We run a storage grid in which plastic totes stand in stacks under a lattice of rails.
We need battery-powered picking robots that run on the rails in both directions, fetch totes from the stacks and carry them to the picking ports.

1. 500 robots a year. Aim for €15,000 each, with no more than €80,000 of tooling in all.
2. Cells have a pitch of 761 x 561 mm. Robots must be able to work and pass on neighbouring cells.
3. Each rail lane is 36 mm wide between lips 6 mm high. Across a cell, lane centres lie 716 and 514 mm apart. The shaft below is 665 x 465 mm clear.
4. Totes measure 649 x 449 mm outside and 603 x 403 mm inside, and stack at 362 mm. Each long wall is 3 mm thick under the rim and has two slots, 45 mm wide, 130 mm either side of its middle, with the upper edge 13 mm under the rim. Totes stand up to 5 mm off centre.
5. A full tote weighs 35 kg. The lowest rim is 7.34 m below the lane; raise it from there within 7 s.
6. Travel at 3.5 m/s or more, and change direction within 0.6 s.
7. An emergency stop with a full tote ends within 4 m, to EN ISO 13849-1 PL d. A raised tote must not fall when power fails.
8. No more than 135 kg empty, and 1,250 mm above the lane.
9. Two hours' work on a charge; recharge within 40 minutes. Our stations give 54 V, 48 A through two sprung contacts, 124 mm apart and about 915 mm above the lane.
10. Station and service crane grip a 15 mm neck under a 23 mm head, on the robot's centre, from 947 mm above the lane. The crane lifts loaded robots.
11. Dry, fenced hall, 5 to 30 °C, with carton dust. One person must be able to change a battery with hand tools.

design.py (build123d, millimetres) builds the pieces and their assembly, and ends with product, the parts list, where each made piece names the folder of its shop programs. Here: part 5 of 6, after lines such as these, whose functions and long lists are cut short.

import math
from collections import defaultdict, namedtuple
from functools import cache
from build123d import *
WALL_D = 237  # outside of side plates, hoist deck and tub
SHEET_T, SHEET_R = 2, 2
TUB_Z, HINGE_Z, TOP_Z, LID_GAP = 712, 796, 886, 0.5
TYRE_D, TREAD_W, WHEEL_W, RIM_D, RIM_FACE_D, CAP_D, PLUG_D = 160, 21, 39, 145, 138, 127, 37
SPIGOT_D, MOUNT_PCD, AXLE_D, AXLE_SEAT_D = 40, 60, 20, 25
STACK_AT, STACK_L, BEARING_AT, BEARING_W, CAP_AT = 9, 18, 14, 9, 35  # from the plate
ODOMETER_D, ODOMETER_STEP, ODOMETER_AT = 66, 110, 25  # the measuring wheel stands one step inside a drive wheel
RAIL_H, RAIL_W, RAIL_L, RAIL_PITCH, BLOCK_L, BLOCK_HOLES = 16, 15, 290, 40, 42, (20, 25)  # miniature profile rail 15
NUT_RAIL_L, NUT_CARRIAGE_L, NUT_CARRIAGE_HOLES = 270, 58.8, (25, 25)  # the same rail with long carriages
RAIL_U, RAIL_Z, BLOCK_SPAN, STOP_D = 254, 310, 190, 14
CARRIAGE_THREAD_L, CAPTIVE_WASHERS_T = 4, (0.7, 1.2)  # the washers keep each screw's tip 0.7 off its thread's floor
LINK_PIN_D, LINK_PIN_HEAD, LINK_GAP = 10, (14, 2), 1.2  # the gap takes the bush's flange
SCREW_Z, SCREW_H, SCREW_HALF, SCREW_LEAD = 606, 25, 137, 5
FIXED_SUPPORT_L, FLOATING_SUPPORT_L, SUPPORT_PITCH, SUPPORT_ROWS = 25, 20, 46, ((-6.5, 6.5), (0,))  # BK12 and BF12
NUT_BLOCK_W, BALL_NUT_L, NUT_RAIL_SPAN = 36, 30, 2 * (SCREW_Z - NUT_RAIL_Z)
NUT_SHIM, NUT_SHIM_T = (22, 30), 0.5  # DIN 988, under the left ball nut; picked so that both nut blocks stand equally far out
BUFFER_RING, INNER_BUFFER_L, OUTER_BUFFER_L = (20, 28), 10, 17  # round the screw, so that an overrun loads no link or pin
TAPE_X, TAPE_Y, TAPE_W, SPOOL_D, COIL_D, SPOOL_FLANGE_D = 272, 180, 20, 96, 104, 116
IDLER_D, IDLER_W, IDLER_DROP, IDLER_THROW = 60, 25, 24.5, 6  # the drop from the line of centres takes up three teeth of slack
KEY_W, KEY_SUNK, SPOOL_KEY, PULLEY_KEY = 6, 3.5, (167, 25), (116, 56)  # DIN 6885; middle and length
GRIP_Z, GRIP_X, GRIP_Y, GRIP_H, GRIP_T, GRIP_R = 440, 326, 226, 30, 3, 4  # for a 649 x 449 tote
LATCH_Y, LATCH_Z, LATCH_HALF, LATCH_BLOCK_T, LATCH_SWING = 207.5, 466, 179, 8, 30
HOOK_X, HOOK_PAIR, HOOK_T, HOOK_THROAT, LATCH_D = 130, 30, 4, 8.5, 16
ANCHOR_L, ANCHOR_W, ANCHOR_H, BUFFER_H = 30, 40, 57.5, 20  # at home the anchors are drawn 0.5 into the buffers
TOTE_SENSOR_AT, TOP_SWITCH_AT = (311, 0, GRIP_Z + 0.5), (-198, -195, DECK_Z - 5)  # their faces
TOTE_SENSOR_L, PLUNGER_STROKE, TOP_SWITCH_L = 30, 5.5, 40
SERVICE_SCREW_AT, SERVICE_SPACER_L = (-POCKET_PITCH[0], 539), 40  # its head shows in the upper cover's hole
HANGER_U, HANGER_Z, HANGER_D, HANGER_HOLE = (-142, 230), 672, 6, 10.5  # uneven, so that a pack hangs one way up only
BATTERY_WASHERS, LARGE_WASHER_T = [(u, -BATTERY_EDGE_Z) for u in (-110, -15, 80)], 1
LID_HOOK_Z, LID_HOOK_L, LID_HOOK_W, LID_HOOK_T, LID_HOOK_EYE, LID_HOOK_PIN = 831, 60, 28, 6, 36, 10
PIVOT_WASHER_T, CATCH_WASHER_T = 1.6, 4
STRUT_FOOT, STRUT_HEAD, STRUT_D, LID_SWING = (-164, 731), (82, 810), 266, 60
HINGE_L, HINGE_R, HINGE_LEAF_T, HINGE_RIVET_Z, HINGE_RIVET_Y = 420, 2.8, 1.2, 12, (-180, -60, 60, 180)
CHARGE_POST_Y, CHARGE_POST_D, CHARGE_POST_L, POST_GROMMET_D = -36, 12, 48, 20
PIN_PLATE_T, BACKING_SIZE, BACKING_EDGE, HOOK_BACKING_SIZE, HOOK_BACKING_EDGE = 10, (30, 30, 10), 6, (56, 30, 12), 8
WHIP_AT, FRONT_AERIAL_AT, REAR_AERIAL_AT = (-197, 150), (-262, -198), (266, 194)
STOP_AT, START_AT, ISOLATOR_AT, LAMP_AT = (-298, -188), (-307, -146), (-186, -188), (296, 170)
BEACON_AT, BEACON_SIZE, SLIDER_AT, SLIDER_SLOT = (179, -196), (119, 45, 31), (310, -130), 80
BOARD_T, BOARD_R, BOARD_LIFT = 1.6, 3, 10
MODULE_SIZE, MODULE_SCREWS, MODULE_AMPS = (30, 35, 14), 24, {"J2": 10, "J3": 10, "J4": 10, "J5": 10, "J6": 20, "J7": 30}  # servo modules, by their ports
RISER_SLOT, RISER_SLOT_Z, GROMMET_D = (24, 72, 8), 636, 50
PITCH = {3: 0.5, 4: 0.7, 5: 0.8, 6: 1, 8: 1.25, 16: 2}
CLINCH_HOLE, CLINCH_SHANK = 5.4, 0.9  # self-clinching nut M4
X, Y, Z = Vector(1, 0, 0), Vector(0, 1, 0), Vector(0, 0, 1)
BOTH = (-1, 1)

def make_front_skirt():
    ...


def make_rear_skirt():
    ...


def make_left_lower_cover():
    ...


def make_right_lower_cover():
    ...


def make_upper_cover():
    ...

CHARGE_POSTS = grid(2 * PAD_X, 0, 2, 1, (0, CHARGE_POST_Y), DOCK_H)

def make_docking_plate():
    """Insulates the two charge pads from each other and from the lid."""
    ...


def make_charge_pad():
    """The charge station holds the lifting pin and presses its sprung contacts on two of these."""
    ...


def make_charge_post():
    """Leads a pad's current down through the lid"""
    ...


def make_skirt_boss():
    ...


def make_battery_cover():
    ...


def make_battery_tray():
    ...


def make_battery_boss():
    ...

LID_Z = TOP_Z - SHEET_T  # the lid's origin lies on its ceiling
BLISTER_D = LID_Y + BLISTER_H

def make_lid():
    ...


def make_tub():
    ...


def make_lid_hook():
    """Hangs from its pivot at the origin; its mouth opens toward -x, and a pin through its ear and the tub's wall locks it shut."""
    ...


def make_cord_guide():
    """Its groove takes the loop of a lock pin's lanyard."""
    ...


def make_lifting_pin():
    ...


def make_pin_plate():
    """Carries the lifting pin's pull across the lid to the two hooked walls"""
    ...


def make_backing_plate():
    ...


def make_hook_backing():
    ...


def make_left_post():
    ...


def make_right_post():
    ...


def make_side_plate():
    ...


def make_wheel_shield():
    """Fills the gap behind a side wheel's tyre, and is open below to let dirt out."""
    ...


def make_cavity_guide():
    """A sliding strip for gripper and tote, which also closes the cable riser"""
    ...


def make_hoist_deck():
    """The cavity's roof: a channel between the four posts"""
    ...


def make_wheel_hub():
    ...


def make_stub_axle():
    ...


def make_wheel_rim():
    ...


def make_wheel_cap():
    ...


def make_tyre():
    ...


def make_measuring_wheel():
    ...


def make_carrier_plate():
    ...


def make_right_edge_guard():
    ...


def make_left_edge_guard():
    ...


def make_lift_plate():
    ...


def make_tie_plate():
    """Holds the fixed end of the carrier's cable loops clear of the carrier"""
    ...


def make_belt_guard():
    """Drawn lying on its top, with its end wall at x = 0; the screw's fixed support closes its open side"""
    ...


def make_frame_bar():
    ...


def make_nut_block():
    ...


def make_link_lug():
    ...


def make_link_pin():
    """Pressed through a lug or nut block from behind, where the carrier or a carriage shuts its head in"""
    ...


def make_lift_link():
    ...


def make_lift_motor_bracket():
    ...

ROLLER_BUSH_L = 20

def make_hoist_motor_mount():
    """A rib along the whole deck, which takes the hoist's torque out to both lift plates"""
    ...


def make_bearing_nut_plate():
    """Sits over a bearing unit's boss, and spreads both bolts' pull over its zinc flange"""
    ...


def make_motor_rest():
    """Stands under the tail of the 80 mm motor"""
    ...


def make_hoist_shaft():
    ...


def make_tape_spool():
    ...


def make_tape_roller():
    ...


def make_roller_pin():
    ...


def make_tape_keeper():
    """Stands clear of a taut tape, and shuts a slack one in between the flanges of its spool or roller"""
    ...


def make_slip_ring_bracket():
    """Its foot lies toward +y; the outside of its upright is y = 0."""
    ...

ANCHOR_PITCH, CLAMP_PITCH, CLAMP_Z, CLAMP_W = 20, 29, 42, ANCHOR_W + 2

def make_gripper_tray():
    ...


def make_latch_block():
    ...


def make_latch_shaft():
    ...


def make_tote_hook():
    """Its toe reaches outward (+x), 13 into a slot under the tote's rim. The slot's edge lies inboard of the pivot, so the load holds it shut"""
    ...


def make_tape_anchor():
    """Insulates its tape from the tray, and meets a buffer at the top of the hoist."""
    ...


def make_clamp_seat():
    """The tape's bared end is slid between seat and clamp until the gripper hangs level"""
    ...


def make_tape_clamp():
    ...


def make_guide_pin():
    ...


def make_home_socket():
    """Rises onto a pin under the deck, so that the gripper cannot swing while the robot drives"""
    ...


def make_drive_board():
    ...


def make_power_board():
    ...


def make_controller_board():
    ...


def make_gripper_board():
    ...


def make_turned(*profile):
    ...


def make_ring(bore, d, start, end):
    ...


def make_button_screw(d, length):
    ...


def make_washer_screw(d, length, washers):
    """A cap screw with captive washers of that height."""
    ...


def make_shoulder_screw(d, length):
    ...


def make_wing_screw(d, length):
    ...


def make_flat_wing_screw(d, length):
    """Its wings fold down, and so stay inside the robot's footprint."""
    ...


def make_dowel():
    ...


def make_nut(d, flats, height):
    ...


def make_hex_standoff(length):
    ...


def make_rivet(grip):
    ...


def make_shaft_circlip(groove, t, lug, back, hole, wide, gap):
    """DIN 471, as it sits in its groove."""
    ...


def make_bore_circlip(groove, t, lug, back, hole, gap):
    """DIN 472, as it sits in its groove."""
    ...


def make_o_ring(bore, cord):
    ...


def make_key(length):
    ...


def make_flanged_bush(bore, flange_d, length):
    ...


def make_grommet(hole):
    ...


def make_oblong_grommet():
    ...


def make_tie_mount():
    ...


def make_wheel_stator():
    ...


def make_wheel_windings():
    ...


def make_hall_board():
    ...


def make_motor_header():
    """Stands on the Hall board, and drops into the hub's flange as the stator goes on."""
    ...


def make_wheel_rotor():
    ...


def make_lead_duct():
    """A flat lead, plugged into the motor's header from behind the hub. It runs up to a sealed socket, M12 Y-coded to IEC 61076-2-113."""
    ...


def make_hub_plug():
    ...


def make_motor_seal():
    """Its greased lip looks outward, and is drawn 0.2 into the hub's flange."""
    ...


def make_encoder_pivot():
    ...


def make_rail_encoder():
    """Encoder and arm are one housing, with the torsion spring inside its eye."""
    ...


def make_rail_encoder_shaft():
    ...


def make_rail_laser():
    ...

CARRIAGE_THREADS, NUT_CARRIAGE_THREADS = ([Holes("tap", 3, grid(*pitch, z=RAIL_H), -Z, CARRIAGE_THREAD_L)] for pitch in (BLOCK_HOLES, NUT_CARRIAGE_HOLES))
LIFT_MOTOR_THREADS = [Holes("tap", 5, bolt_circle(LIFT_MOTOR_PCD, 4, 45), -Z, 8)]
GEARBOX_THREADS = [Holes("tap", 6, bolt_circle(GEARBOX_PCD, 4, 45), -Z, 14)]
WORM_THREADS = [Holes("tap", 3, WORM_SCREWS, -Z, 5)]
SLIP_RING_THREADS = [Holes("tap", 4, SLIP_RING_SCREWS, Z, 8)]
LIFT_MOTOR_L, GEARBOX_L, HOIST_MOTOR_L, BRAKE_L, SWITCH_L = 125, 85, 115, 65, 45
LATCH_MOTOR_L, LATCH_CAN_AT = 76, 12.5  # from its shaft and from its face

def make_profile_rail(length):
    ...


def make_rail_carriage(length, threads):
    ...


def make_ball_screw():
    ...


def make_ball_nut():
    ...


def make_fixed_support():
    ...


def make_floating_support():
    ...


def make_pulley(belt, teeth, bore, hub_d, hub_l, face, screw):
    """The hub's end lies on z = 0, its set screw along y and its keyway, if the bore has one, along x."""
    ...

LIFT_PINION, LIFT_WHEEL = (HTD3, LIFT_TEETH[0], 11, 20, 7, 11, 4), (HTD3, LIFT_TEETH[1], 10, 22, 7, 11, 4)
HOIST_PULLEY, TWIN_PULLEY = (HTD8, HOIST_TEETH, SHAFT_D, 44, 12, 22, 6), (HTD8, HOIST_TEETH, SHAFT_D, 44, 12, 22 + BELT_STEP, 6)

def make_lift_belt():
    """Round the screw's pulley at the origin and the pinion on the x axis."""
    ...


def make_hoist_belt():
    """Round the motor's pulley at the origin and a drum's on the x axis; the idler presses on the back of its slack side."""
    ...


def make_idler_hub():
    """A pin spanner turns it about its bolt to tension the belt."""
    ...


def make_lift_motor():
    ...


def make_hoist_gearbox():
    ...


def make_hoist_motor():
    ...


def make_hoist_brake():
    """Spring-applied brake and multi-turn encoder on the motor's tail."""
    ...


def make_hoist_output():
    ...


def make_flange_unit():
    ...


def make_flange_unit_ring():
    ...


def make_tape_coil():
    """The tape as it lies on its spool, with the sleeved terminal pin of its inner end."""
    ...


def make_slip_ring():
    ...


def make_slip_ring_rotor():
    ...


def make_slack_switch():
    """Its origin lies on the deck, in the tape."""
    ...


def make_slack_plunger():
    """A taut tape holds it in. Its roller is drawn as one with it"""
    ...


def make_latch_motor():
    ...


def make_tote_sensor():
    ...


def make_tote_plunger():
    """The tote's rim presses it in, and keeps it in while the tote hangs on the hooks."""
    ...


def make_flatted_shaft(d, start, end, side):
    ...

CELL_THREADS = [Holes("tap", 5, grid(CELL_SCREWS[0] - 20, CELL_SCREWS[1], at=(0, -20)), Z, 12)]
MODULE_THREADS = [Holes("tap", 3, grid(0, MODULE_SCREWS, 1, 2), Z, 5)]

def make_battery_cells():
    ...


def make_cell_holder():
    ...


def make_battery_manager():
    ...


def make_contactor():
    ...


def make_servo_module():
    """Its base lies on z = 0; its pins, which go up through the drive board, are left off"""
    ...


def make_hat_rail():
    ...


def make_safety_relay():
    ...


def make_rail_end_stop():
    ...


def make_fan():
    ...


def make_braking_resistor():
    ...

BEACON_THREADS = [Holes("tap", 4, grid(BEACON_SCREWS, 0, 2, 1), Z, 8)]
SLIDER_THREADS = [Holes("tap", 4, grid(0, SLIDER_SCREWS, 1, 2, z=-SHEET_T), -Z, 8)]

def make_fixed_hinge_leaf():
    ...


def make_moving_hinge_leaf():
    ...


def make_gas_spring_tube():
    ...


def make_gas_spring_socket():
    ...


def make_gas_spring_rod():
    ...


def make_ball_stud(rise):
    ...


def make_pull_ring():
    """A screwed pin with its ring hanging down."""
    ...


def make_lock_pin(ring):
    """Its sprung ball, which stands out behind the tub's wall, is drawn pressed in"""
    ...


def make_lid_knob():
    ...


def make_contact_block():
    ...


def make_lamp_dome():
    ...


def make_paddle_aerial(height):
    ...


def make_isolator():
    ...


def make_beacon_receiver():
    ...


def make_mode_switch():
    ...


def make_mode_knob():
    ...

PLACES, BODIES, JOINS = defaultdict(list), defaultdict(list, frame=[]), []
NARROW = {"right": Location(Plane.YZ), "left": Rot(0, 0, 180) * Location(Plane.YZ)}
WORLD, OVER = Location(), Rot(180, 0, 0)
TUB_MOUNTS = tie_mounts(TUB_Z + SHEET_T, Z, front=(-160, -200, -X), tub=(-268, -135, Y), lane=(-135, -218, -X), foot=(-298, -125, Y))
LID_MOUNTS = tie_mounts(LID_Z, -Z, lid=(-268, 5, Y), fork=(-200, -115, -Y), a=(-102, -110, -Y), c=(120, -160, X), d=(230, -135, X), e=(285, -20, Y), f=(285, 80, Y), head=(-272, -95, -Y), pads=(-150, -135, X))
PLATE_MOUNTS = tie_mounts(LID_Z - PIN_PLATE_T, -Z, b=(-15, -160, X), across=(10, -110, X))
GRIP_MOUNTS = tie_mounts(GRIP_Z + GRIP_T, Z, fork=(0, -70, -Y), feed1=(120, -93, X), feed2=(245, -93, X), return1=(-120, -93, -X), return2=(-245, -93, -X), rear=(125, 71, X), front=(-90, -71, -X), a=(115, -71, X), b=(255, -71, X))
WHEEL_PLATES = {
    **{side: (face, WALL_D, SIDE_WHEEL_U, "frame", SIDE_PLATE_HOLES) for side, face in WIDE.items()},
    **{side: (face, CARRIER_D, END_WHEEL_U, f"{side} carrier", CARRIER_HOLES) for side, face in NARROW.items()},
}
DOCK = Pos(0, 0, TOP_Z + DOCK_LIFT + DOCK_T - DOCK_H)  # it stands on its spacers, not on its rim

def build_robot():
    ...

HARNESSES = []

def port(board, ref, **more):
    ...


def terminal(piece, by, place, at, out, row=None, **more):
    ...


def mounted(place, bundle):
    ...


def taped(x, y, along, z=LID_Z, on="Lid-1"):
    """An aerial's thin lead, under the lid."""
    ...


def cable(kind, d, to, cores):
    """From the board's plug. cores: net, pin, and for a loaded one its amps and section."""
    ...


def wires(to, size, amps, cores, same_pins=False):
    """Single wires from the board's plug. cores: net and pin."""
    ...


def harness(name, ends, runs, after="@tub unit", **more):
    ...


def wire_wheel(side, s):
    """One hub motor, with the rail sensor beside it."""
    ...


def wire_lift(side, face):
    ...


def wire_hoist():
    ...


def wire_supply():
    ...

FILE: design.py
def wire_lid():
    board, deck = "Controller board-1", Pos(0, 0, TOP_Z)
    holds = {name: mounted(at, 7) for name, at in (TUB_MOUNTS | LID_MOUNTS).items() if name in ("front", "tub", "lid")}
    run = ["plug", 165, [-100, -165, 760], "front", 145, [-235, -180, 724], "tub", 300, "lid", 65, "controller"]
    nets = ("DATA_A", "DATA_B", "LID>+24V", "GND", "CANH", "CANL", "TEST1", "LOOP1", "TEST2", "LOOP2", "START", "RUN")
    cores = [(net, pin, 0.7, 0.14) if pin in (3, 4) else (net, pin) for pin, net in enumerate(nets, 1)]
    ends = {"plug": port("Power board-1", "J7"), "controller": port(board, "J1")}
    harness("lid link", ends, [run], "@lid unit", holds=holds, cables=[cable("12x0.14 twisted-pair flex cable", 6.8, "controller", cores)])
    ends = {
        "plug": port("Power board-1", "J8"),
        "charge1": port("Power board-1", "J11"),
        "charge2": port("Power board-1", "J12"),
        "isolator": terminal("Isolator", "ferrule", deck * Pos(ISOLATOR_AT) * Rot(0, 0, 45), (0, 23, -32), Y, Z, pitch=7),
        **{name: terminal("Charge post", "ring M5", DOCK * Pos(at), (0, 0, -CHARGE_POST_L), -Y, -Z) for name, at in zip(("plus", "minus"), CHARGE_POSTS)},
    }
    holds = {name: mounted((TUB_MOUNTS | LID_MOUNTS | PLATE_MOUNTS)[name], d) for name, d in (("lane", 16.6), ("foot", 16.6), ("head", 16.6), ("pads", 11.2), ("across", 9.2))}
    holds["fork"] = {"at": [-62, -140, 800], "along": [-0.4, -0.9, -0.2]}
    runs = [
        ["plug", 80, "fork"],
        ["charge1", 125, [-25, -104, 800], "fork"],
        ["charge2", 220, [-55, -25, 815], "fork"],
        {"via": ["fork", 145, "lane", 215, [-250, -195, 728], "foot", 300, "head"], "cover": "braid"},
        ["head", 110, "isolator"],
        ["head", 170, [-240, -145, 850], "pads", 145, "plus"],
        ["pads", 170, "across", 95, "minus"],
    ]
    poles = [("FUSED1", "plug.1", "isolator.1", "red", 12), ("BAT", "plug.3", "isolator.2", "brown", 12), ("FUSED2", "plug.2", "isolator.3", "orange", 12), ("BAT", "plug.4", "isolator.4", "violet", 12)]
    for k in (1, 2):  # the two wires of each pad share one 6 mm2 ring lug
        poles += [(f"CHARGE{k}>CHARGE", f"charge{k}.2", "plus.1", "yellow", 24), ("GND", f"charge{k}.1", "minus.1", "black", 24)]
    harness("lid power", ends, runs, "@lid unit", holds=holds, wires=[[net, start, to, f"AWG12 silicone {colour}", amps] for net, start, to, colour, amps in poles])
    ends = {
        "plug": port(board, "J2"),
        "stop": terminal("Stop button block", "ferrule", deck * Pos(STOP_AT), (15, 0, -36), X, Y, pitch=7),
        "start": terminal("Start button block", "ferrule", deck * Pos(START_AT), (15, 0, -36), X, Y, pitch=7),
    }
    runs = [["plug", 40, "fork", 130, [-235, -175, 855], "stop"], ["fork", 115, "start"]]
    leads = wires("stop", "AWG22", 0.05, [("TEST1", 1), ("STOP1", 2), ("TEST2", 3), ("STOP2", 4)]) + wires("start", "AWG22", 0.05, [("+24V", 5), ("START", 6)])
    harness("lid buttons", ends, runs, "Mode knob-1", holds={"fork": mounted(LID_MOUNTS["fork"], 5.5)}, wires=leads)
    ends = {
        "plug": port(board, "J3"),
        "beacon": terminal("Beacon receiver", "lead", deck * Pos(BEACON_AT), (0, 0, 0), -Z, X),
        "mode": terminal("Mode switch", "solder", deck * Pos(SLIDER_AT), (-8, 0, -10), -X, Y, pitch=6),
        "lamp": terminal("Lamp block", "ferrule", deck * Pos(LAMP_AT), (0, -17, -36), -Y, X, pitch=7),
    }
    holds = {name: mounted((LID_MOUNTS | PLATE_MOUNTS)[name], 9 if name in "abc" else 6) for name in "abcdef"}
    runs = [["plug", 85, [-92, -62, 868], "a", 115, "b", 138, "c", 120, "d", 145, "e", 102, "f", 80, "lamp"], ["c", 95, [165, -185, 862], "beacon"], ["d", 75, "mode"]]
    cables = [
        cable("5x0.14 cable", 4.3, "beacon", [("+24V", 1), ("GND", 2), ("BEACON1", 3), ("BEACON2", 9), ("RESTART", 10)]),
        cable("3x0.25 flex cable", 4.3, "lamp", [("+24V", 6), ("GREEN", 7), ("AMBER", 8)]),
    ]
    harness("lid lamp", ends, runs, "Mode knob-1", holds=holds, wires=wires("mode", "AWG22", 0.01, [("+24V", 4), ("MODE", 5)]), cables=cables)
    for piece, ref, at, way, holds, run in (
        ("Whip aerial", "J4", WHIP_AT, -X, {}, [120, [-196, 100, 858]]),
        ("Front aerial", "J5", FRONT_AERIAL_AT, -Y, {"a": taped(-150, -90, -X), "b": taped(-250, -115, -Y)}, [140, [-118, -25, 856], [-118, -70, 858], "a", 120, "b", 100, [-256, -172, 864]]),
        ("Rear aerial", "J6", REAR_AERIAL_AT, Y, {"a": taped(-55, 160, X, LID_Z - PIN_PLATE_T, "Pin plate-1"), "b": taped(55, 160, X, LID_Z - PIN_PLATE_T, "Pin plate-1"), "c": taped(175, 160, X)}, [160, [-108, 100, 868], "a", 112, "b", 123, "c", 115]),
    ):
        ends = {"plug": port(board, ref, exit=way), "aerial": terminal(piece, "lead", deck * Pos(at), (0, 0, -12), -Z)}
        harness(piece.lower(), ends, [["plug", *run, "aerial"]], "Mode knob-1", holds=holds, cables=[{"kind": "coax", "d": 1.4, "from": "plug", "to": "aerial"}])


def wire_gripper():
    board, after = "Gripper board-1", "Tote sensor-1"
    ends, holds, runs = {"plug": port(board, "J1")}, {"fork": mounted(GRIP_MOUNTS["fork"], 4)}, [["plug", 70, "fork"]]
    for s, name, latch, ref in ((1, "feed", "REAR", "J2"), (-1, "return", "FRONT", "J3")):
        ends[name] = terminal("Tape clamp", "ring M4", WORLD, (s * (TAPE_X + HOOK_T), CLAMP_PITCH / 2 - TAPE_Y, GRIP_Z + GRIP_T + CLAMP_Z), Y, X * s)
        holds |= {name + k: mounted(GRIP_MOUNTS[name + k], 2) for k in "12"}
        runs.append(["fork", 140, name + "1", 127, name + "2", 95, name])
        motor = {"plug": port(board, ref), "motor": terminal("Latch motor", "lead", WORLD, (s * (LATCH_HALF + LATCH_BLOCK_T + LATCH_CAN_AT), s * (LATCH_Y - LATCH_MOTOR_L), LATCH_Z), Y * -s, X)}
        run = ["plug", 140, "a", 115, "motor"] if s > 0 else ["plug", 140, "a", 145, "motor"]
        cores = [(f"{latch}_A", 1, 0.25, 0.14), (f"{latch}_B", 2, 0.25, 0.14), ("+3V3", 3), ("GND", 4), (f"{latch}_HA", 5), (f"{latch}_HB", 6)]
        harness(f"{latch.lower()} latch", motor, [run], after, holds={"a": mounted(GRIP_MOUNTS[latch.lower()], 4.5)}, cables=[cable("6x0.14 cable", 4.5, "motor", cores)])
    harness("gripper supply", ends, runs, after, holds=holds, wires=wires("feed", "AWG20", 1.2, [("TAPE", 2)]) + wires("return", "AWG20", 1.2, [("RETURN", 1)]))
    ends = {"plug": port(board, "J4"), "sensor": terminal("Tote sensor", "lead", WORLD, Vector(TOTE_SENSOR_AT) + Z * TOTE_SENSOR_L, Z)}
    holds = {name: mounted(GRIP_MOUNTS[name], 4) for name in "ab"}
    run = ["plug", 125, "a", 142, "b", 120, [301, -20, 488], "sensor"]
    harness("tote sensor", ends, [run], after, holds=holds, cables=[cable("3x0.14 cable", 3.5, "sensor", [("+24V", 1), ("GND", 2), ("TOTE", 3)])])


def harnesses():
    for side in WHEEL_PLATES:
        for s in BOTH:
            wire_wheel(side, s)
    for side, face in NARROW.items():
        wire_lift(side, face)
    for wire in (wire_hoist, wire_supply, wire_lid, wire_gripper):
        wire()
    return HARNESSES


# ---------------------------------------------------------------- the list of pieces


def made(folder, material, finish, **more):
    return {"folder": folder, "material": material, "finish": finish, **more}


def unit(name, finish, grams, *threads, **more):
    return {"bought": name, "finish": finish, "material": finish.split()[-1], "grams": grams, **({"threads": threads} if threads else {}), **more}


def outer(d, start, end, pitch=None):
    return {"male": True, "d": d, "pitch": pitch or PITCH[d], "from": [0, 0, start], "to": [0, 0, end]}


def inner(d, start, end, pitch=None):
    return {**outer(d, start, end, pitch), "male": False}


def radial(d, z, start, end):
    return {**inner(d, 0, 0), "from": [0, start, z], "to": [0, end, z]}


def tapped(patterns):
    return [{**inner(holes.size, 0, 0), "from": list(at), "to": list(Vector(at) + holes.along * holes.depth)} for holes in patterns for at in holes.points]


def pulley_unit(sizes, grams):
    belt, teeth, bore, hub_d, hub_l, face, screw = sizes
    return unit(f"timing pulley HTD {belt.pitch}M, {teeth} teeth, {face} wide, bore {bore}", "aluminium", grams, radial(screw, hub_l / 2, bore / 2, hub_d / 2))


def standoff_unit(length):
    return unit(f"male-female hexagon standoff M4 x {length} + 6, 7 across flats, steel", "zinc steel", round(length / 3), outer(4, 0, -6), inner(4, length, length - 9))


def module_unit(amps):
    return unit(f"pin-mounted servo drive module 80 V {amps} A, CAN, safe torque off, aluminium base plate", "aluminium", 24, *tapped(MODULE_THREADS))


def copies(piece, shape):
    return [place * shape for place in PLACES[piece]]


HUB_MOTOR = "frameless outer-rotor torque motor 122 x 18, bore 74, 48 V, 3.5 N m, Hall sensors, sealed 8-way header"
WHEEL_BEARING = "ball bearing 6904-2RS, 20 x 37 x 9"
ENCODER = "measuring encoder on a sprung arm 56 long, 1024 lines, 24 V, 5 N on its wheel"
RAIL = "profile rail and two carriages miniature 15, standard, 290 long, 4.61 kN"
NUT_RAIL = "profile rail and two carriages miniature 15, long, 270 long, 6.37 kN"
BALL_SCREW = "ball screw 16 x 5, right and left hand, with two nuts, ends machined"
FIXED_SUPPORT = "support bearing unit BK12, paired angular contact bearings 7001"
FLOATING_SUPPORT = "support bearing unit BF12, ball bearing 6000"
LIFT_SERVO = "servo motor 60 mm, 48 V 200 W, 0.64 N m, with holding brake and absolute encoder"
HOIST_SERVO = "servo gear motor 80 mm, 48 V 750 W, planetary gearbox 10:1, 23 N m at the output, 4 N m spring brake, multi-turn encoder"
IDLER = "eccentric belt tensioner 60 x 24 on a sealed ball bearing, throw 6, for M8"
TOTE_SWITCH = "sprung plunger switch M8, 24 V 0.1 A, trips at 1.5 of its 5.5 stroke with 1 N"
SLACK_SWITCH = "sprung roller plunger switch, 24 V 0.1 A, 0.5 N, opens 3.5 out of its 5 stroke"
FLANGE_UNIT = "oval flanged bearing unit KFL004, shaft 20, bolts 71 apart"
SLIP_RING = "through-bore slip ring 20 x 54, one way, 60 V 10 A"
LATCH_MOTOR = "self-locking worm geared DC motor 46 x 32 with Hall encoder, 24 V 6 W, 18 rpm, 1 N m"
PACK = "LiFePO4 battery module 15S4P 26650, 48 V 13 Ah, 26 A charge, with protection BMS, thermistors and 30 A fuse"
HINGE = "piano hinge 40 x 1.2, 420 long, stainless"
GAS_SPRING = "gas spring 8/18, stroke 180, length 435, 150 N, ball sockets"
STOP_BUTTON = "emergency stop button 22 mm, 38 mm head, twist release, 2 NC"
START_BUTTON = "push button 22 mm, raised, momentary, 1 NO"
LAMP = "LED dome lamp 54 mm, green and amber, 24 V 2 W"
WHIP = "whip aerial 868 MHz with ground disc, SMA bulkhead"
MODE_SWITCH = "long-throw slide switch, 24 V 1 A"
PTFE_LINED = "mild steel strip with sintered bronze and PTFE lining"
SMA_THREAD = outer(6.35, 0, -12, 0.706)  # 1/4-36 UNS

PIECES = {
    "Left post": made("left_post", "aluminium 6063-T6", "aluminium"),
    "Right post": made("right_post", "aluminium 6063-T6", "aluminium"),
    "Side plate": made("side_plate", "aluminium 6061-T6", "aluminium"),
    "Wheel shield": made("wheel_shield", "aluminium 5052-H32", "#a59e94 anodised aluminium"),
    "Hoist deck": made("hoist_deck", "aluminium 5052-H32", "aluminium"),
    "Cavity guide": made("cavity_guide", "HDPE", "white plastic"),
    "Tub": made("tub", "aluminium 5052-H32", "#a59e94 anodised aluminium"),
    "Lid": made("lid", "aluminium 5052-H32", "aluminium"),
    "Front skirt": made("front_skirt", "ABS V0", "#ecebe8 plastic"),
    "Rear skirt": made("rear_skirt", "ABS V0", "#ecebe8 plastic"),
    "Skirt boss": made("skirt_boss", "ABS", "#ecebe8 plastic"),
    "Left lower cover": made("left_lower_cover", "ABS V0", "#ecebe8 plastic"),
    "Right lower cover": made("right_lower_cover", "ABS V0", "#ecebe8 plastic"),
    "Upper cover": made("upper_cover", "ABS V0", "#ecebe8 plastic"),
    "Battery cover": made("battery_cover", "aluminium 5052-H32", "#dedddb paint"),
    "Battery tray": made("battery_tray", "aluminium 5052-H32", "aluminium"),
    "Battery boss": made("battery_boss", "aluminium 6061-T6", "aluminium"),
    "Docking plate": made("docking_plate", "ABS V0", "#f4f4f2 plastic"),
    "Charge pad": made("charge_pad", "copper", "nickel"),
    "Charge post": made("charge_post", "brass C360", "brass"),
    "Pin plate": made("pin_plate", "aluminium 6061-T6", "aluminium"),
    "Lifting pin": made("lifting_pin", "stainless steel 303", "stainless steel", threads=[outer(16, -4, -32)]),
    "Backing plate": made("backing_plate", "aluminium 6061-T6", "aluminium"),
    "Hook backing": made("hook_backing", "aluminium 6061-T6", "aluminium"),
    "Lid hook": made("lid_hook", "structural steel S355", "zinc steel"),
    "Cord guide": made("cord_guide", "aluminium 6061-T6", "aluminium"),
    "Wheel hub": made("wheel_hub", "aluminium 6061-T6", "aluminium"),
    "Stub axle": made("stub_axle", "alloy steel 42CrMo4", "blackened steel"),
    "Wheel rim": made("wheel_rim", "aluminium 6061-T6", "aluminium"),
    "Wheel cap": made("wheel_cap", "aluminium 6061-T6", "#8a8583 anodised aluminium"),
    "Tyre": made("tyre", "TPU", "#262425 rubber"),
    "Measuring wheel": made("measuring_wheel", "aluminium 6061-T6", "aluminium"),
    "Carrier plate": made("carrier_plate", "aluminium 6061-T6", "aluminium"),
    "Left edge guard": made("left_edge_guard", "aluminium 5052-H32", "aluminium"),
    "Right edge guard": made("right_edge_guard", "aluminium 5052-H32", "aluminium"),
    "Lift plate": made("lift_plate", "aluminium 6061-T6", "aluminium"),
    "Tie plate": made("tie_plate", "aluminium 5052-H32", "aluminium"),
    "Belt guard": made("belt_guard", "aluminium 5052-H32", "aluminium"),
    "Frame bar": made("frame_bar", "aluminium 6061-T6", "aluminium"),
    "Nut block": made("nut_block", "aluminium 6061-T6", "aluminium"),
    "Link lug": made("link_lug", "aluminium 6061-T6", "aluminium"),
    "Lift link": made("lift_link", "mild steel S235", "zinc steel"),
    "Lift motor bracket": made("lift_motor_bracket", "aluminium 6061-T6", "aluminium"),
    "Hoist motor mount": made("hoist_motor_mount", "aluminium 6061-T6", "aluminium"),
    "Motor rest": made("motor_rest", "aluminium 6061-T6", "aluminium"),
    "Bearing nut plate": made("bearing_nut_plate", "mild steel S235", "zinc steel"),
    "Hoist shaft": made("hoist_shaft", "steel C45", "blackened steel"),
    "Tape spool": made("tape_spool", "aluminium 6061-T6", "aluminium"),
    "Tape roller": made("tape_roller", "acetal (POM)", "white plastic"),
    "Roller pin": made("roller_pin", "stainless steel 303", "stainless steel"),
    "Slip ring bracket": made("slip_ring_bracket", "aluminium 5052-H32", "aluminium"),
    "Gripper tray": made("gripper_tray", "aluminium 5052-H32", "aluminium"),
    "Latch block": made("latch_block", "aluminium 6061-T6", "aluminium"),
    "Latch shaft": made("latch_shaft", "stainless steel 304", "stainless steel"),
    "Tote hook": made("tote_hook", "stainless steel 304", "stainless steel"),
    "Tape anchor": made("tape_anchor", "acetal (POM)", "black plastic"),
    "Clamp seat": made("clamp_seat", "stainless steel 304", "stainless steel"),
    "Tape clamp": made("tape_clamp", "stainless steel 304", "stainless steel"),
    "Guide pin": made("guide_pin", "stainless steel 303", "stainless steel"),
    "Drive board": made("drive_board", "FR4", "green plastic"),
    "Power board": made("power_board", "FR4", "green plastic"),
    "Controller board": made("controller_board", "FR4", "green plastic"),
    "Gripper board": made("gripper_board", "FR4", "green plastic"),
    "Link pin": made("link_pin", "stainless steel 303", "stainless steel"),
    "Tape keeper": made("tape_keeper", "acetal (POM)", "white plastic"),
    "Home socket": made("home_socket", "acetal (POM)", "black plastic"),
    "Wheel stator": unit(HUB_MOTOR, "steel", 730),
    "Wheel windings": unit(HUB_MOTOR, "copper", 150),
    "Hall board": unit(HUB_MOTOR, "green plastic", 6),
    "Motor header": unit(HUB_MOTOR, "black plastic", 1),
    "Lead duct": unit("flat plug-in motor lead 61 long, 8-way angled plug to M12 Y-coded socket, 60 V 6 A", "black plastic", 8),
    "Wheel rotor": unit(HUB_MOTOR, "nickel steel", 300),
    "Wheel bearing inner ring": unit(WHEEL_BEARING, "steel", 13),
    "Wheel bearing outer ring": unit(WHEEL_BEARING, "steel", 24),
    "Bore circlip": unit("bore circlip DIN 472 37 x 1.5, groove 39 x 1.6", "blackened spring steel", 4),
    "Axle circlip": unit("shaft circlip DIN 471 20 x 1.2, groove 19 x 1.3", "blackened spring steel", 1.3),
    "Cap seal": unit("O-ring 104 x 1.5 NBR 70", "black rubber", 0.7, material="rubber NBR"),
    "Motor seal": unit("springless lip seal 120 x 128 x 4, NBR on a steel ring", "black rubber", 9, material="rubber NBR"),
    "Hub plug": unit("sealing end cap 37 x 5, NBR", "black rubber", 5, material="rubber NBR"),
    "Rail encoder": unit(ENCODER, "black anodised aluminium", 90),
    "Encoder pivot": unit(ENCODER, "steel", 20, inner(6, 0, 12)),
    "Rail encoder shaft": unit(ENCODER, "steel", 12, inner(5, ODOMETER_AT + 9.5, ODOMETER_AT - 4)),
    "Measuring tread": unit("O-ring 52 x 6 NBR 70, stretched 4% on its wheel", "black rubber", 6, material="rubber NBR"),
    "Rail laser": unit("laser sensor with background suppression, 24 V 0.7 W, PNP", "black plastic", 20),
    "Profile rail": unit(RAIL, "ground steel", 307),
    "Rail carriage": unit(RAIL, "ground steel", 59, *tapped(CARRIAGE_THREADS)),
    "Nut rail": unit(NUT_RAIL, "ground steel", 286),
    "Nut carriage": unit(NUT_RAIL, "ground steel", 92, *tapped(NUT_CARRIAGE_THREADS)),
    "Outer lift buffer": unit("polyurethane buffer ring 28 x 20 x 17, 95 Shore A", "#d08a1e rubber", 6, material="polyurethane rubber"),
    "Inner lift buffer": unit("polyurethane buffer ring 28 x 20 x 10, 95 Shore A", "#d08a1e rubber", 3.6, material="polyurethane rubber"),
    "Lift stop": unit("stop pin 14 x 14 M5, steel with a polyurethane sleeve", "#d08a1e plastic", 9, outer(5, 0, -10), material="steel"),
    "Ball screw": unit(BALL_SCREW, "bright steel", 470, outer(16, 3, SCREW_HALF, SCREW_LEAD), outer(16, -3, -SCREW_HALF, SCREW_LEAD), outer(12, SCREW_HALF + 22, SCREW_HALF + 32, 1)),
    "Right ball nut": unit(BALL_SCREW, "grey steel", 115, inner(16, -14, BALL_NUT_L, SCREW_LEAD), outer(22, 0, -14, 1.5)),
    "Left ball nut": unit(BALL_SCREW, "grey steel", 115, inner(16, -14, BALL_NUT_L, SCREW_LEAD), outer(22, 0, -14, 1.5)),
    "Ball nut shim": unit("shim ring DIN 988 22 x 30 x 0.5, steel, picked from 0.1 to 1.2 at assembly", "bright steel", 1.3),
    "Fixed support": unit(FIXED_SUPPORT, "blackened steel", 330),
    "Fixed support rings": unit(FIXED_SUPPORT, "steel", 26),
    "Floating support": unit(FLOATING_SUPPORT, "blackened steel", 280),
    "Floating support ring": unit(FLOATING_SUPPORT, "steel", 12),
    "Spindle nut": {"bought": "ISO4035 M12x1"},
    "Lift motor": unit(LIFT_SERVO, "black paint", 1480, *tapped(LIFT_MOTOR_THREADS), material="aluminium"),
    "Lift motor shaft": unit(LIFT_SERVO, "steel", 37),
    "Lift pinion": pulley_unit(LIFT_PINION, 10),
    "Lift pulley": pulley_unit(LIFT_WHEEL, 38),
    "Lift belt": unit("timing belt round-tooth 3 mm, 9 wide, endless, 234 long, 78 teeth", "black rubber", 5, material="rubber", flexible=True),
    "Link bush": unit("flanged composite bush 10 x 12 x 9, flange 18", "tin-plated steel", 3.6, material=PTFE_LINED),
    "Proximity switch": unit("inductive proximity switch M8, 4 mm on any metal, 24 V, PNP", "nickel steel", 15, outer(8, 0, SWITCH_L, 1)),
    "Tote sensor": unit(TOTE_SWITCH, "nickel steel", 11, outer(8, 0, TOTE_SENSOR_L, 1)),
    "Tote plunger": unit(TOTE_SWITCH, "stainless steel", 1.5),
    "Slack switch": unit(SLACK_SWITCH, "black plastic", 14),
    "Slack plunger": unit(SLACK_SWITCH, "white plastic", 1.5),
    "Top switch": unit("photoelectric switch M8, background suppression at 50 mm, 24 V, PNP", "nickel steel", 14, outer(8, 0, TOP_SWITCH_L, 1)),
    "Sensor nut": {"bought": "ISO4035 M8x1"},
    "Hoist gearbox": unit(HOIST_SERVO, "steel", 2140, *tapped(GEARBOX_THREADS)),
    "Hoist output": unit(HOIST_SERVO, "steel", 255),
    "Hoist motor": unit(HOIST_SERVO, "black paint", 2600, material="aluminium"),
    "Hoist brake": unit(HOIST_SERVO, "dark grey paint", 900, material="steel"),
    "Twin pulley": pulley_unit(TWIN_PULLEY, 540),
    "Hoist pulley": pulley_unit(HOIST_PULLEY, 300),
    "Hoist belt": unit("timing belt round-tooth 8 mm, 20 wide, endless, 632 long, 79 teeth", "black rubber", 63, material="rubber", flexible=True),
    "Idler hub": unit(IDLER, "steel", 120),
    "Idler roller": unit(IDLER, "black plastic", 110),
    "Idler spacer 16": unit("round spacer 8.4 x 18 x 16, steel", "zinc steel", 25),
    "Idler spacer 40": unit("round spacer 8.4 x 18 x 40, steel", "zinc steel", 62),
    "Pulley key": unit("parallel key DIN6885 A 6 x 6 x 56, steel C45", "bright steel", 15),
    "Spool key": unit("parallel key DIN6885 A 6 x 6 x 25, steel C45", "bright steel", 7),
    "Flange unit": unit(FLANGE_UNIT, "zinc alloy", 130),
    "Flange unit ring": unit(FLANGE_UNIT, "steel", 50, radial(4, 21, 10, 14)),
    "Tape coil": unit("hoist tape 20 x 0.1 x 8700, stainless spring strip, 0.15 over its polyimide insulation", "stainless steel", 151),
    "Roller bush": unit("sintered bronze bush 10 x 14 x 20", "bronze", 10),
    "Small circlip": unit("shaft circlip DIN 471 10 x 1, groove 9.6 x 1.1", "blackened spring steel", 0.4),
    "Slip ring": unit(SLIP_RING, "black anodised aluminium", 130, *tapped(SLIP_RING_THREADS)),
    "Slip ring rotor": unit(SLIP_RING, "aluminium", 45, radial(4, 37, 10, 15)),
    "Hoist buffer": unit("rubber buffer 20 x 20 with M6 x 12 stud", "black rubber", 15, outer(6, 0, -12), material="rubber"),
    "Latch motor": unit(LATCH_MOTOR, "zinc alloy", 165, *tapped(WORM_THREADS)),
    "Latch motor shaft": unit(LATCH_MOTOR, "steel", 7),
    "Latch bush": unit("flanged composite bush 10 x 12 x 7, flange 18", "tin-plated steel", 3, material=PTFE_LINED),
    "Battery cells": unit(PACK, "#2f6fb5 plastic", 5200, material="steel"),
    "Cell holder": unit(PACK, "black plastic", 800, *tapped(CELL_THREADS), material="PC-ABS V0"),
    "Battery manager": unit(PACK, "green plastic", 350),
    "Contactor": unit("DC contactor 80 V 60 A, coil 24 V 4 W, with mirror contact", "dark grey plastic", 190),
    "Servo module 10 A": module_unit(10),
    "Servo module 20 A": module_unit(20),
    "Servo module 30 A": module_unit(30),
    "Safety relay": unit("safety relay 24 V 3 W, PL e, two channels with cross-fault detection, monitored reset, 2 instant and 2 off-delay contacts 6 A, set to 2 s", "#e8c21a plastic", 180),
    "Hat rail": unit("top-hat rail IEC 60715 35 x 7.5, 70 long, with two holes", "zinc steel", 24),
    "Rail end stop": unit("end stop clip with spring claw, for top-hat rail 35, 6 wide", "grey plastic", 8, material="nylon PA66"),
    "Fan": unit("axial fan 80 x 80 x 25, 24 V 2.4 W, 64 m3/h", "black plastic", 75),
    "Braking resistor": unit("braking resistor 2.7 ohm 100 W, aluminium housed", "#c9a24a anodised aluminium", 190),
    "Grommet": unit("rubber grommet for a 50 mm hole, 50 x 42, 2 mm panel", "black rubber", 8, material="rubber", flexible=True),
    "Post grommet": unit("rubber grommet for a 20 mm hole, 20 x 12, 2 mm panel", "black rubber", 2.5, material="rubber", flexible=True),
    "Oblong grommet": unit("oblong rubber grommet for a 24 x 72 slot, 4 mm panel", "black rubber", 6, material="rubber", flexible=True),
    "Tie mount": unit("self-adhesive cable tie mount 19 x 19", "white plastic", 1, material="nylon PA66"),
    "Fixed hinge leaf": unit(HINGE, "stainless steel", 130),
    "Moving hinge leaf": unit(HINGE, "stainless steel", 105),
    "Gas spring tube": unit(GAS_SPRING, "black paint", 120, material="steel"),
    "Gas spring socket": unit(GAS_SPRING, "zinc steel", 16),
    "Gas spring rod": unit(GAS_SPRING, "chrome", 100, material="steel"),
    "Foot stud": unit(GAS_SPRING, "zinc steel", 17, outer(6, 0, -10)),
    "Head stud": unit(GAS_SPRING, "zinc steel", 13, outer(6, 0, -10)),
    "Pull ring": unit("ring pin M6 with a 35 mm pull ring", "stainless steel", 11, outer(6, 0, -10)),
    "Lock pin": unit("detent pin 5 x 15 with lanyard eye, stainless, 12 kN double shear", "stainless steel", 6),
    "Ring lock pin": unit("detent pin 5 x 15 with a 35 mm ring, stainless, 12 kN double shear", "stainless steel", 10),
    "Lid knob": unit("knob 11 x 11 with M4 x 8 stud", "stainless steel", 7, outer(4, 0, -8)),
    "Stop button": unit(STOP_BUTTON, "chrome", 20, outer(22, 0, -13, 1.5), material="zinc alloy"),
    "Stop button head": unit(STOP_BUTTON, "#b5281e plastic", 14),
    "Stop button block": unit(STOP_BUTTON, "grey plastic", 32, inner(22, -SHEET_T, -14, 1.5)),
    "Start button": unit(START_BUTTON, "chrome", 18, outer(22, 0, -13, 1.5), material="zinc alloy"),
    "Start button head": unit(START_BUTTON, "black plastic", 5),
    "Start button block": unit(START_BUTTON, "grey plastic", 20, inner(22, -SHEET_T, -14, 1.5)),
    "Lamp": unit(LAMP, "black plastic", 40, outer(22, 0, -13, 1.5)),
    "Lamp dome": unit(LAMP, "#5cf09a plastic", 25),
    "Lamp block": unit(LAMP, "grey plastic", 15, inner(22, -SHEET_T, -14, 1.5)),
    "Whip aerial": unit(WHIP, "black plastic", 30, SMA_THREAD, material="brass"),
    "Ground disc": unit(WHIP, "aluminium", 70),
    "Front aerial": unit("paddle aerial 5 GHz, 160 long, SMA bulkhead", "black plastic", 24, SMA_THREAD, material="brass"),
    "Rear aerial": unit("paddle aerial 5 GHz, 186 long, SMA bulkhead", "black plastic", 26, SMA_THREAD, material="brass"),
    "Aerial nut": unit("SMA bulkhead nut 1/4-36", "brass", 1, inner(6.35, 0, 2.5, 0.706)),
    "Isolator": unit("rotary isolator switch, 2 poles, 60 V 32 A, lockable", "black plastic", 160),
    "Beacon receiver": unit("safety beacon receiver 24 V 1 W, with two safe switching outputs and a restart output", "black plastic", 140, *tapped(BEACON_THREADS)),
    "Mode switch": unit(MODE_SWITCH, "black plastic", 25, *tapped(SLIDER_THREADS)),
    "Mode knob": unit(MODE_SWITCH, "#ee4a1c plastic", 1),

    "Shoulder screw 6x10": unit("shoulder screw 6 x 10, M5, ISO 7379", "zinc steel", 6, outer(5, 0, -9.5)),
    "Shoulder screw 10x10": unit("low-head shoulder screw 10 x 10, thread M8, 12.9", "zinc steel", 18, outer(8, 0, -16)),
    "Shoulder screw 10x8": unit("low-head shoulder screw 10 x 8, thread M8, 12.9", "blackened steel", 17, outer(8, 0, -16)),
    "Wing screw M4x8": unit("low wing screw M4 x 8, span 20", "zinc steel", 3, outer(4, 0, -8)),
    "Flat wing screw M4x8": unit("fold-flat wing screw M4 x 8, span 20", "zinc steel", 2.5, outer(4, 0, -8)),
    "Washer screw M3x10": unit("socket cap screw M3 x 10, 12.9, with captive spring washer", "zinc steel", 1, outer(3, 0, CAPTIVE_WASHERS_T[0] - 10)),
    "Washer screw M3x12": unit("socket cap screw M3 x 12, 12.9, with captive spring and plain washers", "zinc steel", 1.2, outer(3, 0, CAPTIVE_WASHERS_T[1] - 12)),
    "Service spacer": unit("round spacer 8.4 x 18 x 40, steel", "zinc steel", 62),
    "Hex standoff 25": standoff_unit(25),
    "Hex standoff 30": standoff_unit(30),
    "Hex standoff 40": standoff_unit(40),
    "Hex standoff 50": standoff_unit(50),
    "Clinch standoff": {"bought": "STANDOFF M3x10"},
    "Tall clinch standoff": {"bought": "STANDOFF M3x16"},
    "Clinch nut": {"bought": "CLINCH M4"},
    "Wave washer": unit("wave washer 10.4 x 16 x 0.5, 3 high when free, 2 as fitted", "blackened spring steel", 0.5),
    "Catch washer": unit("hardened washer DIN 6340 8.4 x 23 x 4", "zinc steel", 11),
    "Large washer M4": unit("large or penny washer ISO7093 M4, 12 x 1, zinc steel", "zinc steel", 0.8),
    "Washer M5": {"bought": "ISO7089 M5"},
    "Washer M8": {"bought": "ISO7089 M8"},
    "Dowel 5x16": {"bought": "ISO2338 5x16"},
    "Rivet": {"bought": "RIVET 4x3.2"},
    "Short rivet": {"bought": "RIVET 4x2"},
    "Nut M4": {"bought": "ISO4032 M4"},
    "Thin nut M5": {"bought": "ISO4035 M5"},
    "Nut M6": {"bought": "ISO4032 M6"},
    "Nut M16": {"bought": "ISO4032 M16"},
    "Black screw M3x6": {"bought": "ISO7380 M3x6", "finish": "blackened steel"},
    "Black screw M4x8": {"bought": "ISO7380 M4x8", "finish": "blackened steel"},
    "Black screw M4x12": {"bought": "ISO7380 M4x12", "finish": "blackened steel"},
    "Button screw M3x6": {"bought": "ISO7380 M3x6"},
    "Button screw M3x12": {"bought": "ISO7380 M3x12"},
    "Button screw M4x8": {"bought": "ISO7380 M4x8"},
    "Button screw M4x12": {"bought": "ISO7380 M4x12"},
    "Button screw M4x16": {"bought": "ISO7380 M4x16"},
    "Button screw M4x30": {"bought": "ISO7380 M4x30"},
    "Button screw M5x12": {"bought": "ISO7380 M5x12"},
    "Button screw M5x16": {"bought": "ISO7380 M5x16"},
    "Button screw M6x16": {"bought": "ISO7380 M6x16"},
    "Button screw M6x20": {"bought": "ISO7380 M6x20"},
    "Button screw M8x16": {"bought": "ISO7380 M8x16"},
    "Button screw M8x20": {"bought": "ISO7380 M8x20"},
    "Cap screw M3x10": {"bought": "ISO4762 M3x10"},
    "Cap screw M3x12": {"bought": "ISO4762 M3x12"},
    "Cap screw M3x16": {"bought": "ISO4762 M3x16"},
    "Cap screw M6x40": {"bought": "ISO4762 M6x40"},
    "Cap screw M8x55": {"bought": "ISO4762 M8x55"},
    "Cap screw M8x80": {"bought": "ISO4762 M8x80"},
    "Set screw M3x5": {"bought": "ISO4026 M3x5"},
    "Set screw M4x5": {"bought": "ISO4026 M4x5"},
    "Set screw M6x10": {"bought": "ISO4026 M6x10"},
    "Sunk screw M3x16": {"bought": "ISO10642 M3x16"},
    "Sunk screw M4x10": {"bought": "ISO10642 M4x10"},
    "Sunk screw M4x12": {"bought": "ISO10642 M4x12"},
    "Sunk screw M4x16": {"bought": "ISO10642 M4x16"},
    "Sunk screw M5x16": {"bought": "ISO10642 M5x16"},
    "Sunk screw M6x16": {"bought": "ISO10642 M6x16"},
    "Sunk screw M6x25": {"bought": "ISO10642 M6x25"},
    "Sunk screw M6x30": {"bought": "ISO10642 M6x30"},
}

if __name__ == "__main__":
    order = build_robot()
    assembly = Compound(children=[
        *copies("Left post", make_left_post()),  # Left post
        *copies("Right post", make_right_post()),  # Right post
        *copies("Side plate", make_side_plate()),  # Side plate
        *copies("Wheel shield", make_wheel_shield()),  # Wheel shield
        *copies("Hoist deck", make_hoist_deck()),  # Hoist deck
        *copies("Cavity guide", make_cavity_guide()),  # Cavity guide
        *copies("Tub", make_tub()),  # Tub
        *copies("Lid", make_lid()),  # Lid
        *copies("Front skirt", make_front_skirt()),  # Front skirt
        *copies("Rear skirt", make_rear_skirt()),  # Rear skirt
        *copies("Skirt boss", make_skirt_boss()),  # Skirt boss
        *copies("Left lower cover", make_left_lower_cover()),  # Left lower cover
        *copies("Right lower cover", make_right_lower_cover()),  # Right lower cover
        *copies("Upper cover", make_upper_cover()),  # Upper cover
        *copies("Battery cover", make_battery_cover()),  # Battery cover
        *copies("Battery tray", make_battery_tray()),  # Battery tray
        *copies("Battery boss", make_battery_boss()),  # Battery boss
        *copies("Docking plate", make_docking_plate()),  # Docking plate
        *copies("Charge pad", make_charge_pad()),  # Charge pad
        *copies("Charge post", make_charge_post()),  # Charge post
        *copies("Pin plate", make_pin_plate()),  # Pin plate
        *copies("Lifting pin", make_lifting_pin()),  # Lifting pin
        *copies("Backing plate", make_backing_plate()),  # Backing plate
        *copies("Hook backing", make_hook_backing()),  # Hook backing
        *copies("Lid hook", make_lid_hook()),  # Lid hook
        *copies("Cord guide", make_cord_guide()),  # Cord guide
        *copies("Wheel hub", make_wheel_hub()),  # Wheel hub
        *copies("Stub axle", make_stub_axle()),  # Stub axle
        *copies("Wheel rim", make_wheel_rim()),  # Wheel rim
        *copies("Wheel cap", make_wheel_cap()),  # Wheel cap
        *copies("Tyre", make_tyre()),  # Tyre
        *copies("Measuring wheel", make_measuring_wheel()),  # Measuring wheel
        *copies("Carrier plate", make_carrier_plate()),  # Carrier plate
        *copies("Left edge guard", make_left_edge_guard()),  # Left edge guard
        *copies("Right edge guard", make_right_edge_guard()),  # Right edge guard
        *copies("Lift plate", make_lift_plate()),  # Lift plate
        *copies("Tie plate", make_tie_plate()),  # Tie plate
        *copies("Belt guard", make_belt_guard()),  # Belt guard
        *copies("Frame bar", make_frame_bar()),  # Frame bar
        *copies("Nut block", make_nut_block()),  # Nut block
        *copies("Link lug", make_link_lug()),  # Link lug
        *copies("Lift link", make_lift_link()),  # Lift link
        *copies("Lift motor bracket", make_lift_motor_bracket()),  # Lift motor bracket
        *copies("Hoist motor mount", make_hoist_motor_mount()),  # Hoist motor mount
        *copies("Motor rest", make_motor_rest()),  # Motor rest
        *copies("Bearing nut plate", make_bearing_nut_plate()),  # Bearing nut plate
        *copies("Hoist shaft", make_hoist_shaft()),  # Hoist shaft
        *copies("Tape spool", make_tape_spool()),  # Tape spool
        *copies("Tape roller", make_tape_roller()),  # Tape roller
        *copies("Roller pin", make_roller_pin()),  # Roller pin
        *copies("Slip ring bracket", make_slip_ring_bracket()),  # Slip ring bracket
        *copies("Gripper tray", make_gripper_tray()),  # Gripper tray
        *copies("Latch block", make_latch_block()),  # Latch block
        *copies("Latch shaft", make_latch_shaft()),  # Latch shaft
        *copies("Tote hook", make_tote_hook()),  # Tote hook
        *copies("Tape anchor", make_tape_anchor()),  # Tape anchor
        *copies("Clamp seat", make_clamp_seat()),  # Clamp seat
        *copies("Tape clamp", make_tape_clamp()),  # Tape clamp
        *copies("Guide pin", make_guide_pin()),  # Guide pin
        *copies("Drive board", make_drive_board()),  # Drive board
        *copies("Power board", make_power_board()),  # Power board
        *copies("Controller board", make_controller_board()),  # Controller board
        *copies("Gripper board", make_gripper_board()),  # Gripper board
        *copies("Link pin", make_link_pin()),  # Link pin
        *copies("Tape keeper", make_tape_keeper()),  # Tape keeper
        *copies("Home socket", make_home_socket()),  # Home socket
        *copies("Wheel stator", make_wheel_stator()),  # Wheel stator
        *copies("Wheel windings", make_wheel_windings()),  # Wheel windings
        *copies("Hall board", make_hall_board()),  # Hall board
        *copies("Motor header", make_motor_header()),  # Motor header
        *copies("Lead duct", make_lead_duct()),  # Lead duct
        *copies("Wheel rotor", make_wheel_rotor()),  # Wheel rotor
        *copies("Wheel bearing inner ring", make_ring(AXLE_D, 27.3, 0, BEARING_W)),  # Wheel bearing inner ring
        *copies("Wheel bearing outer ring", make_ring(27.4, PLUG_D, 0, BEARING_W)),  # Wheel bearing outer ring
        *copies("Bore circlip", make_bore_circlip(39, 1.5, 5.5, 3.6, 2.5, 7)),  # Bore circlip
        *copies("Axle circlip", make_shaft_circlip(19, 1.2, 4, 2.6, 2, 4, 3.6)),  # Axle circlip
        *copies("Cap seal", make_o_ring(104.6, 1.5)),  # Cap seal
        *copies("Motor seal", make_motor_seal()),  # Motor seal
        *copies("Hub plug", make_hub_plug()),  # Hub plug
        *copies("Rail encoder", make_rail_encoder()),  # Rail encoder
        *copies("Encoder pivot", make_encoder_pivot()),  # Encoder pivot
        *copies("Rail encoder shaft", make_rail_encoder_shaft()),  # Rail encoder shaft
        *copies("Measuring tread", make_o_ring(54, 6)),  # Measuring tread
        *copies("Rail laser", make_rail_laser()),  # Rail laser
        *copies("Profile rail", make_profile_rail(RAIL_L)),  # Profile rail
        *copies("Rail carriage", make_rail_carriage(BLOCK_L, CARRIAGE_THREADS)),  # Rail carriage
        *copies("Nut rail", make_profile_rail(NUT_RAIL_L)),  # Nut rail
        *copies("Nut carriage", make_rail_carriage(NUT_CARRIAGE_L, NUT_CARRIAGE_THREADS)),  # Nut carriage
        *copies("Outer lift buffer", make_ring(*BUFFER_RING, 0, OUTER_BUFFER_L)),  # Outer lift buffer
        *copies("Inner lift buffer", make_ring(*BUFFER_RING, 0, INNER_BUFFER_L)),  # Inner lift buffer
        *copies("Lift stop", make_turned((0, -10), (5, -10), (5, 0), (STOP_D, 0), (STOP_D, 14, 1), (0, 14))),  # Lift stop
        *copies("Ball screw", make_ball_screw()),  # Ball screw
        *copies("Right ball nut", make_ball_nut()),  # Right ball nut
        *copies("Left ball nut", make_ball_nut()),  # Left ball nut
        *copies("Ball nut shim", make_ring(*NUT_SHIM, 0, NUT_SHIM_T)),  # Ball nut shim
        *copies("Fixed support", make_fixed_support()),  # Fixed support
        *copies("Fixed support rings", make_ring(12, 18, -FIXED_SUPPORT_L / 2, FIXED_SUPPORT_L / 2 + 0.5)),  # Fixed support rings
        *copies("Floating support", make_floating_support()),  # Floating support
        *copies("Floating support ring", make_ring(9.994, 18, 0, FLOATING_SUPPORT_L / 2)),  # Floating support ring
        *copies("Spindle nut", make_nut(12, 18, 6)),  # Spindle nut
        *copies("Lift motor", make_lift_motor()),  # Lift motor
        *copies("Lift motor shaft", make_flatted_shaft(11, -20, 30, 1)),  # Lift motor shaft
        *copies("Lift pinion", make_pulley(*LIFT_PINION)),  # Lift pinion
        *copies("Lift pulley", make_pulley(*LIFT_WHEEL)),  # Lift pulley
        *copies("Lift belt", make_lift_belt()),  # Lift belt
        *copies("Link bush", make_flanged_bush(LINK_PIN_D, 18, 9)),  # Link bush
        *copies("Proximity switch", make_ring(0, 8, 0, SWITCH_L)),  # Proximity switch
        *copies("Tote sensor", make_tote_sensor()),  # Tote sensor
        *copies("Tote plunger", make_tote_plunger()),  # Tote plunger
        *copies("Slack switch", make_slack_switch()),  # Slack switch
        *copies("Slack plunger", make_slack_plunger()),  # Slack plunger
        *copies("Top switch", make_ring(0, 8, 0, TOP_SWITCH_L)),  # Top switch
        *copies("Sensor nut", make_nut(8, 13, 4)),  # Sensor nut
        *copies("Hoist gearbox", make_hoist_gearbox()),  # Hoist gearbox
        *copies("Hoist output", make_hoist_output()),  # Hoist output
        *copies("Hoist motor", make_hoist_motor()),  # Hoist motor
        *copies("Hoist brake", make_hoist_brake()),  # Hoist brake
        *copies("Twin pulley", make_pulley(*TWIN_PULLEY)),  # Twin pulley
        *copies("Hoist pulley", make_pulley(*HOIST_PULLEY)),  # Hoist pulley
        *copies("Hoist belt", make_hoist_belt()),  # Hoist belt
        *copies("Idler hub", make_idler_hub()),  # Idler hub
        *copies("Idler roller", make_ring(IDLER_D / 2 + 0.1, IDLER_D, 0.5, IDLER_W - 0.5)),  # Idler roller
        *copies("Idler spacer 16", make_ring(8.4, 18, 0, 16)),  # Idler spacer 16
        *copies("Idler spacer 40", make_ring(8.4, 18, 0, 40)),  # Idler spacer 40
        *copies("Pulley key", make_key(PULLEY_KEY[1])),  # Pulley key
        *copies("Spool key", make_key(SPOOL_KEY[1])),  # Spool key
        *copies("Flange unit", make_flange_unit()),  # Flange unit
        *copies("Flange unit ring", make_flange_unit_ring()),  # Flange unit ring
        *copies("Tape coil", make_tape_coil()),  # Tape coil
        *copies("Roller bush", make_ring(10, 14, 0, ROLLER_BUSH_L)),  # Roller bush
        *copies("Small circlip", make_shaft_circlip(9.6, 1, 3.3, 1.8, 1.5, 3, 2.4)),  # Small circlip
        *copies("Slip ring", make_slip_ring()),  # Slip ring
        *copies("Slip ring rotor", make_slip_ring_rotor()),  # Slip ring rotor
        *copies("Hoist buffer", make_turned((0, -12), (6, -12), (6, 0), (20, 0), (20, BUFFER_H, 1.5), (0, BUFFER_H))),  # Hoist buffer
        *copies("Latch motor", make_latch_motor()),  # Latch motor
        *copies("Latch motor shaft", make_flatted_shaft(6, -15, 15, -1)),  # Latch motor shaft
        *copies("Latch bush", make_flanged_bush(10, 18, 7)),  # Latch bush
        *copies("Battery cells", make_battery_cells()),  # Battery cells
        *copies("Cell holder", make_cell_holder()),  # Cell holder
        *copies("Battery manager", make_battery_manager()),  # Battery manager
        *copies("Contactor", make_contactor()),  # Contactor
        *copies("Servo module 10 A", make_servo_module()),  # Servo module 10 A
        *copies("Servo module 20 A", make_servo_module()),  # Servo module 20 A
        *copies("Servo module 30 A", make_servo_module()),  # Servo module 30 A
        *copies("Safety relay", make_safety_relay()),  # Safety relay
        *copies("Hat rail", make_hat_rail()),  # Hat rail
        *copies("Rail end stop", make_rail_end_stop()),  # Rail end stop
        *copies("Fan", make_fan()),  # Fan
        *copies("Braking resistor", make_braking_resistor()),  # Braking resistor
        *copies("Grommet", make_grommet(GROMMET_D)),  # Grommet
        *copies("Post grommet", make_grommet(POST_GROMMET_D)),  # Post grommet
        *copies("Oblong grommet", make_oblong_grommet()),  # Oblong grommet
        *copies("Tie mount", make_tie_mount()),  # Tie mount
        *copies("Fixed hinge leaf", make_fixed_hinge_leaf()),  # Fixed hinge leaf
        *copies("Moving hinge leaf", make_moving_hinge_leaf()),  # Moving hinge leaf
        *copies("Gas spring tube", make_gas_spring_tube()),  # Gas spring tube
        *copies("Gas spring socket", make_gas_spring_socket()),  # Gas spring socket
        *copies("Gas spring rod", make_gas_spring_rod()),  # Gas spring rod
        *copies("Foot stud", make_ball_stud(STRUT_D - WALL_D)),  # Foot stud
        *copies("Head stud", make_ball_stud(STRUT_D - BLISTER_D)),  # Head stud
        *copies("Pull ring", make_pull_ring()),  # Pull ring
        *copies("Lock pin", make_lock_pin(False)),  # Lock pin
        *copies("Ring lock pin", make_lock_pin(True)),  # Ring lock pin
        *copies("Lid knob", make_lid_knob()),  # Lid knob
        *copies("Stop button", make_turned((0, -13), (22, -13), (22, 0), (30, 0), (30, 11, 1), (0, 11))),  # Stop button
        *copies("Stop button head", make_turned((0, 11), (30, 11), (30, 23), (38, 25), (38, 30, 1.5), (0, 32))),  # Stop button head
        *copies("Stop button block", make_contact_block()),  # Stop button block
        *copies("Start button", make_turned((0, -13), (22, -13), (22, 0), (28, 0), (28, 11, 1), (0, 11))),  # Start button
        *copies("Start button head", make_turned((0, 11), (22, 11), (22, 25, 1), (0, 25))),  # Start button head
        *copies("Start button block", make_contact_block()),  # Start button block
        *copies("Lamp", make_turned((0, -13), (22, -13), (22, 0), (54, 0), (54, 16), (0, 16))),  # Lamp
        *copies("Lamp dome", make_lamp_dome()),  # Lamp dome
        *copies("Lamp block", make_contact_block()),  # Lamp block
        *copies("Whip aerial", make_turned((0, -12), (6.35, -12), (6.35, 7), (15, 7), (15, 22), (7, 52), (4, 182), (7, 183), (7, 193, 1), (0, 193))),  # Whip aerial
        *copies("Ground disc", make_turned((6.35, 0), (30, 0), (30, 4), (100, 4), (100, 7, 0.5), (6.35, 7))),  # Ground disc
        *copies("Front aerial", make_paddle_aerial(160)),  # Front aerial
        *copies("Rear aerial", make_paddle_aerial(186)),  # Rear aerial
        *copies("Aerial nut", make_nut(6.35, 9, 2.5)),  # Aerial nut
        *copies("Isolator", make_isolator()),  # Isolator
        *copies("Beacon receiver", make_beacon_receiver()),  # Beacon receiver
        *copies("Mode switch", make_mode_switch()),  # Mode switch
        *copies("Mode knob", make_mode_knob()),  # Mode knob
        *copies("Shoulder screw 6x10", make_shoulder_screw(HANGER_D, 10)),  # Shoulder screw 6x10
        *copies("Shoulder screw 10x10", make_shoulder_screw(LID_HOOK_PIN, 10)),  # Shoulder screw 10x10
        *copies("Shoulder screw 10x8", make_shoulder_screw(LID_HOOK_PIN, 8)),  # Shoulder screw 10x8
        *copies("Wing screw M4x8", make_wing_screw(4, 8)),  # Wing screw M4x8
        *copies("Flat wing screw M4x8", make_flat_wing_screw(4, 8)),  # Flat wing screw M4x8
        *copies("Washer screw M3x10", make_washer_screw(3, 10, CAPTIVE_WASHERS_T[0])),  # Washer screw M3x10
        *copies("Washer screw M3x12", make_washer_screw(3, 12, CAPTIVE_WASHERS_T[1])),  # Washer screw M3x12
        *copies("Service spacer", make_ring(8.4, 18, 0, SERVICE_SPACER_L)),  # Service spacer
        *copies("Hex standoff 25", make_hex_standoff(25)),  # Hex standoff 25
        *copies("Hex standoff 30", make_hex_standoff(30)),  # Hex standoff 30
        *copies("Hex standoff 40", make_hex_standoff(40)),  # Hex standoff 40
        *copies("Hex standoff 50", make_hex_standoff(50)),  # Hex standoff 50
        *copies("Clinch standoff", make_ring(3, 4.2, 0, BOARD_LIFT)),  # Clinch standoff
        *copies("Tall clinch standoff", make_ring(3, 4.2, 0, SHEET_T + MODULE_SIZE[2])),  # Tall clinch standoff
        *copies("Clinch nut", make_turned((4, -CLINCH_SHANK), (CLINCH_HOLE, -CLINCH_SHANK), (CLINCH_HOLE, 0), (7.9, 0), (7.9, 2), (4, 2))),  # Clinch nut
        *copies("Wave washer", make_ring(10.4, 16, 0, 2)),  # Wave washer
        *copies("Catch washer", make_ring(8.4, 23, 0, CATCH_WASHER_T)),  # Catch washer
        *copies("Large washer M4", make_ring(4.3, 12, 0, LARGE_WASHER_T)),  # Large washer M4
        *copies("Washer M5", make_ring(5.3, 10, 0, 1)),  # Washer M5
        *copies("Washer M8", make_ring(8.4, 16, 0, PIVOT_WASHER_T)),  # Washer M8
        *copies("Dowel 5x16", make_dowel()),  # Dowel 5x16
        *copies("Rivet", make_rivet(SHEET_T + HINGE_LEAF_T)),  # Rivet
        *copies("Short rivet", make_rivet(SHEET_T)),  # Short rivet
        *copies("Nut M4", make_nut(4, 7, 3.2)),  # Nut M4
        *copies("Thin nut M5", make_nut(5, 8, 2.7)),  # Thin nut M5
        *copies("Nut M6", make_nut(6, 10, 5.2)),  # Nut M6
        *copies("Nut M16", make_nut(16, 24, 14.8)),  # Nut M16
        *copies("Black screw M3x6", make_button_screw(3, 6)),  # Black screw M3x6
        *copies("Black screw M4x8", make_button_screw(4, 8)),  # Black screw M4x8
        *copies("Black screw M4x12", make_button_screw(4, 12)),  # Black screw M4x12
        *copies("Button screw M3x6", make_button_screw(3, 6)),  # Button screw M3x6
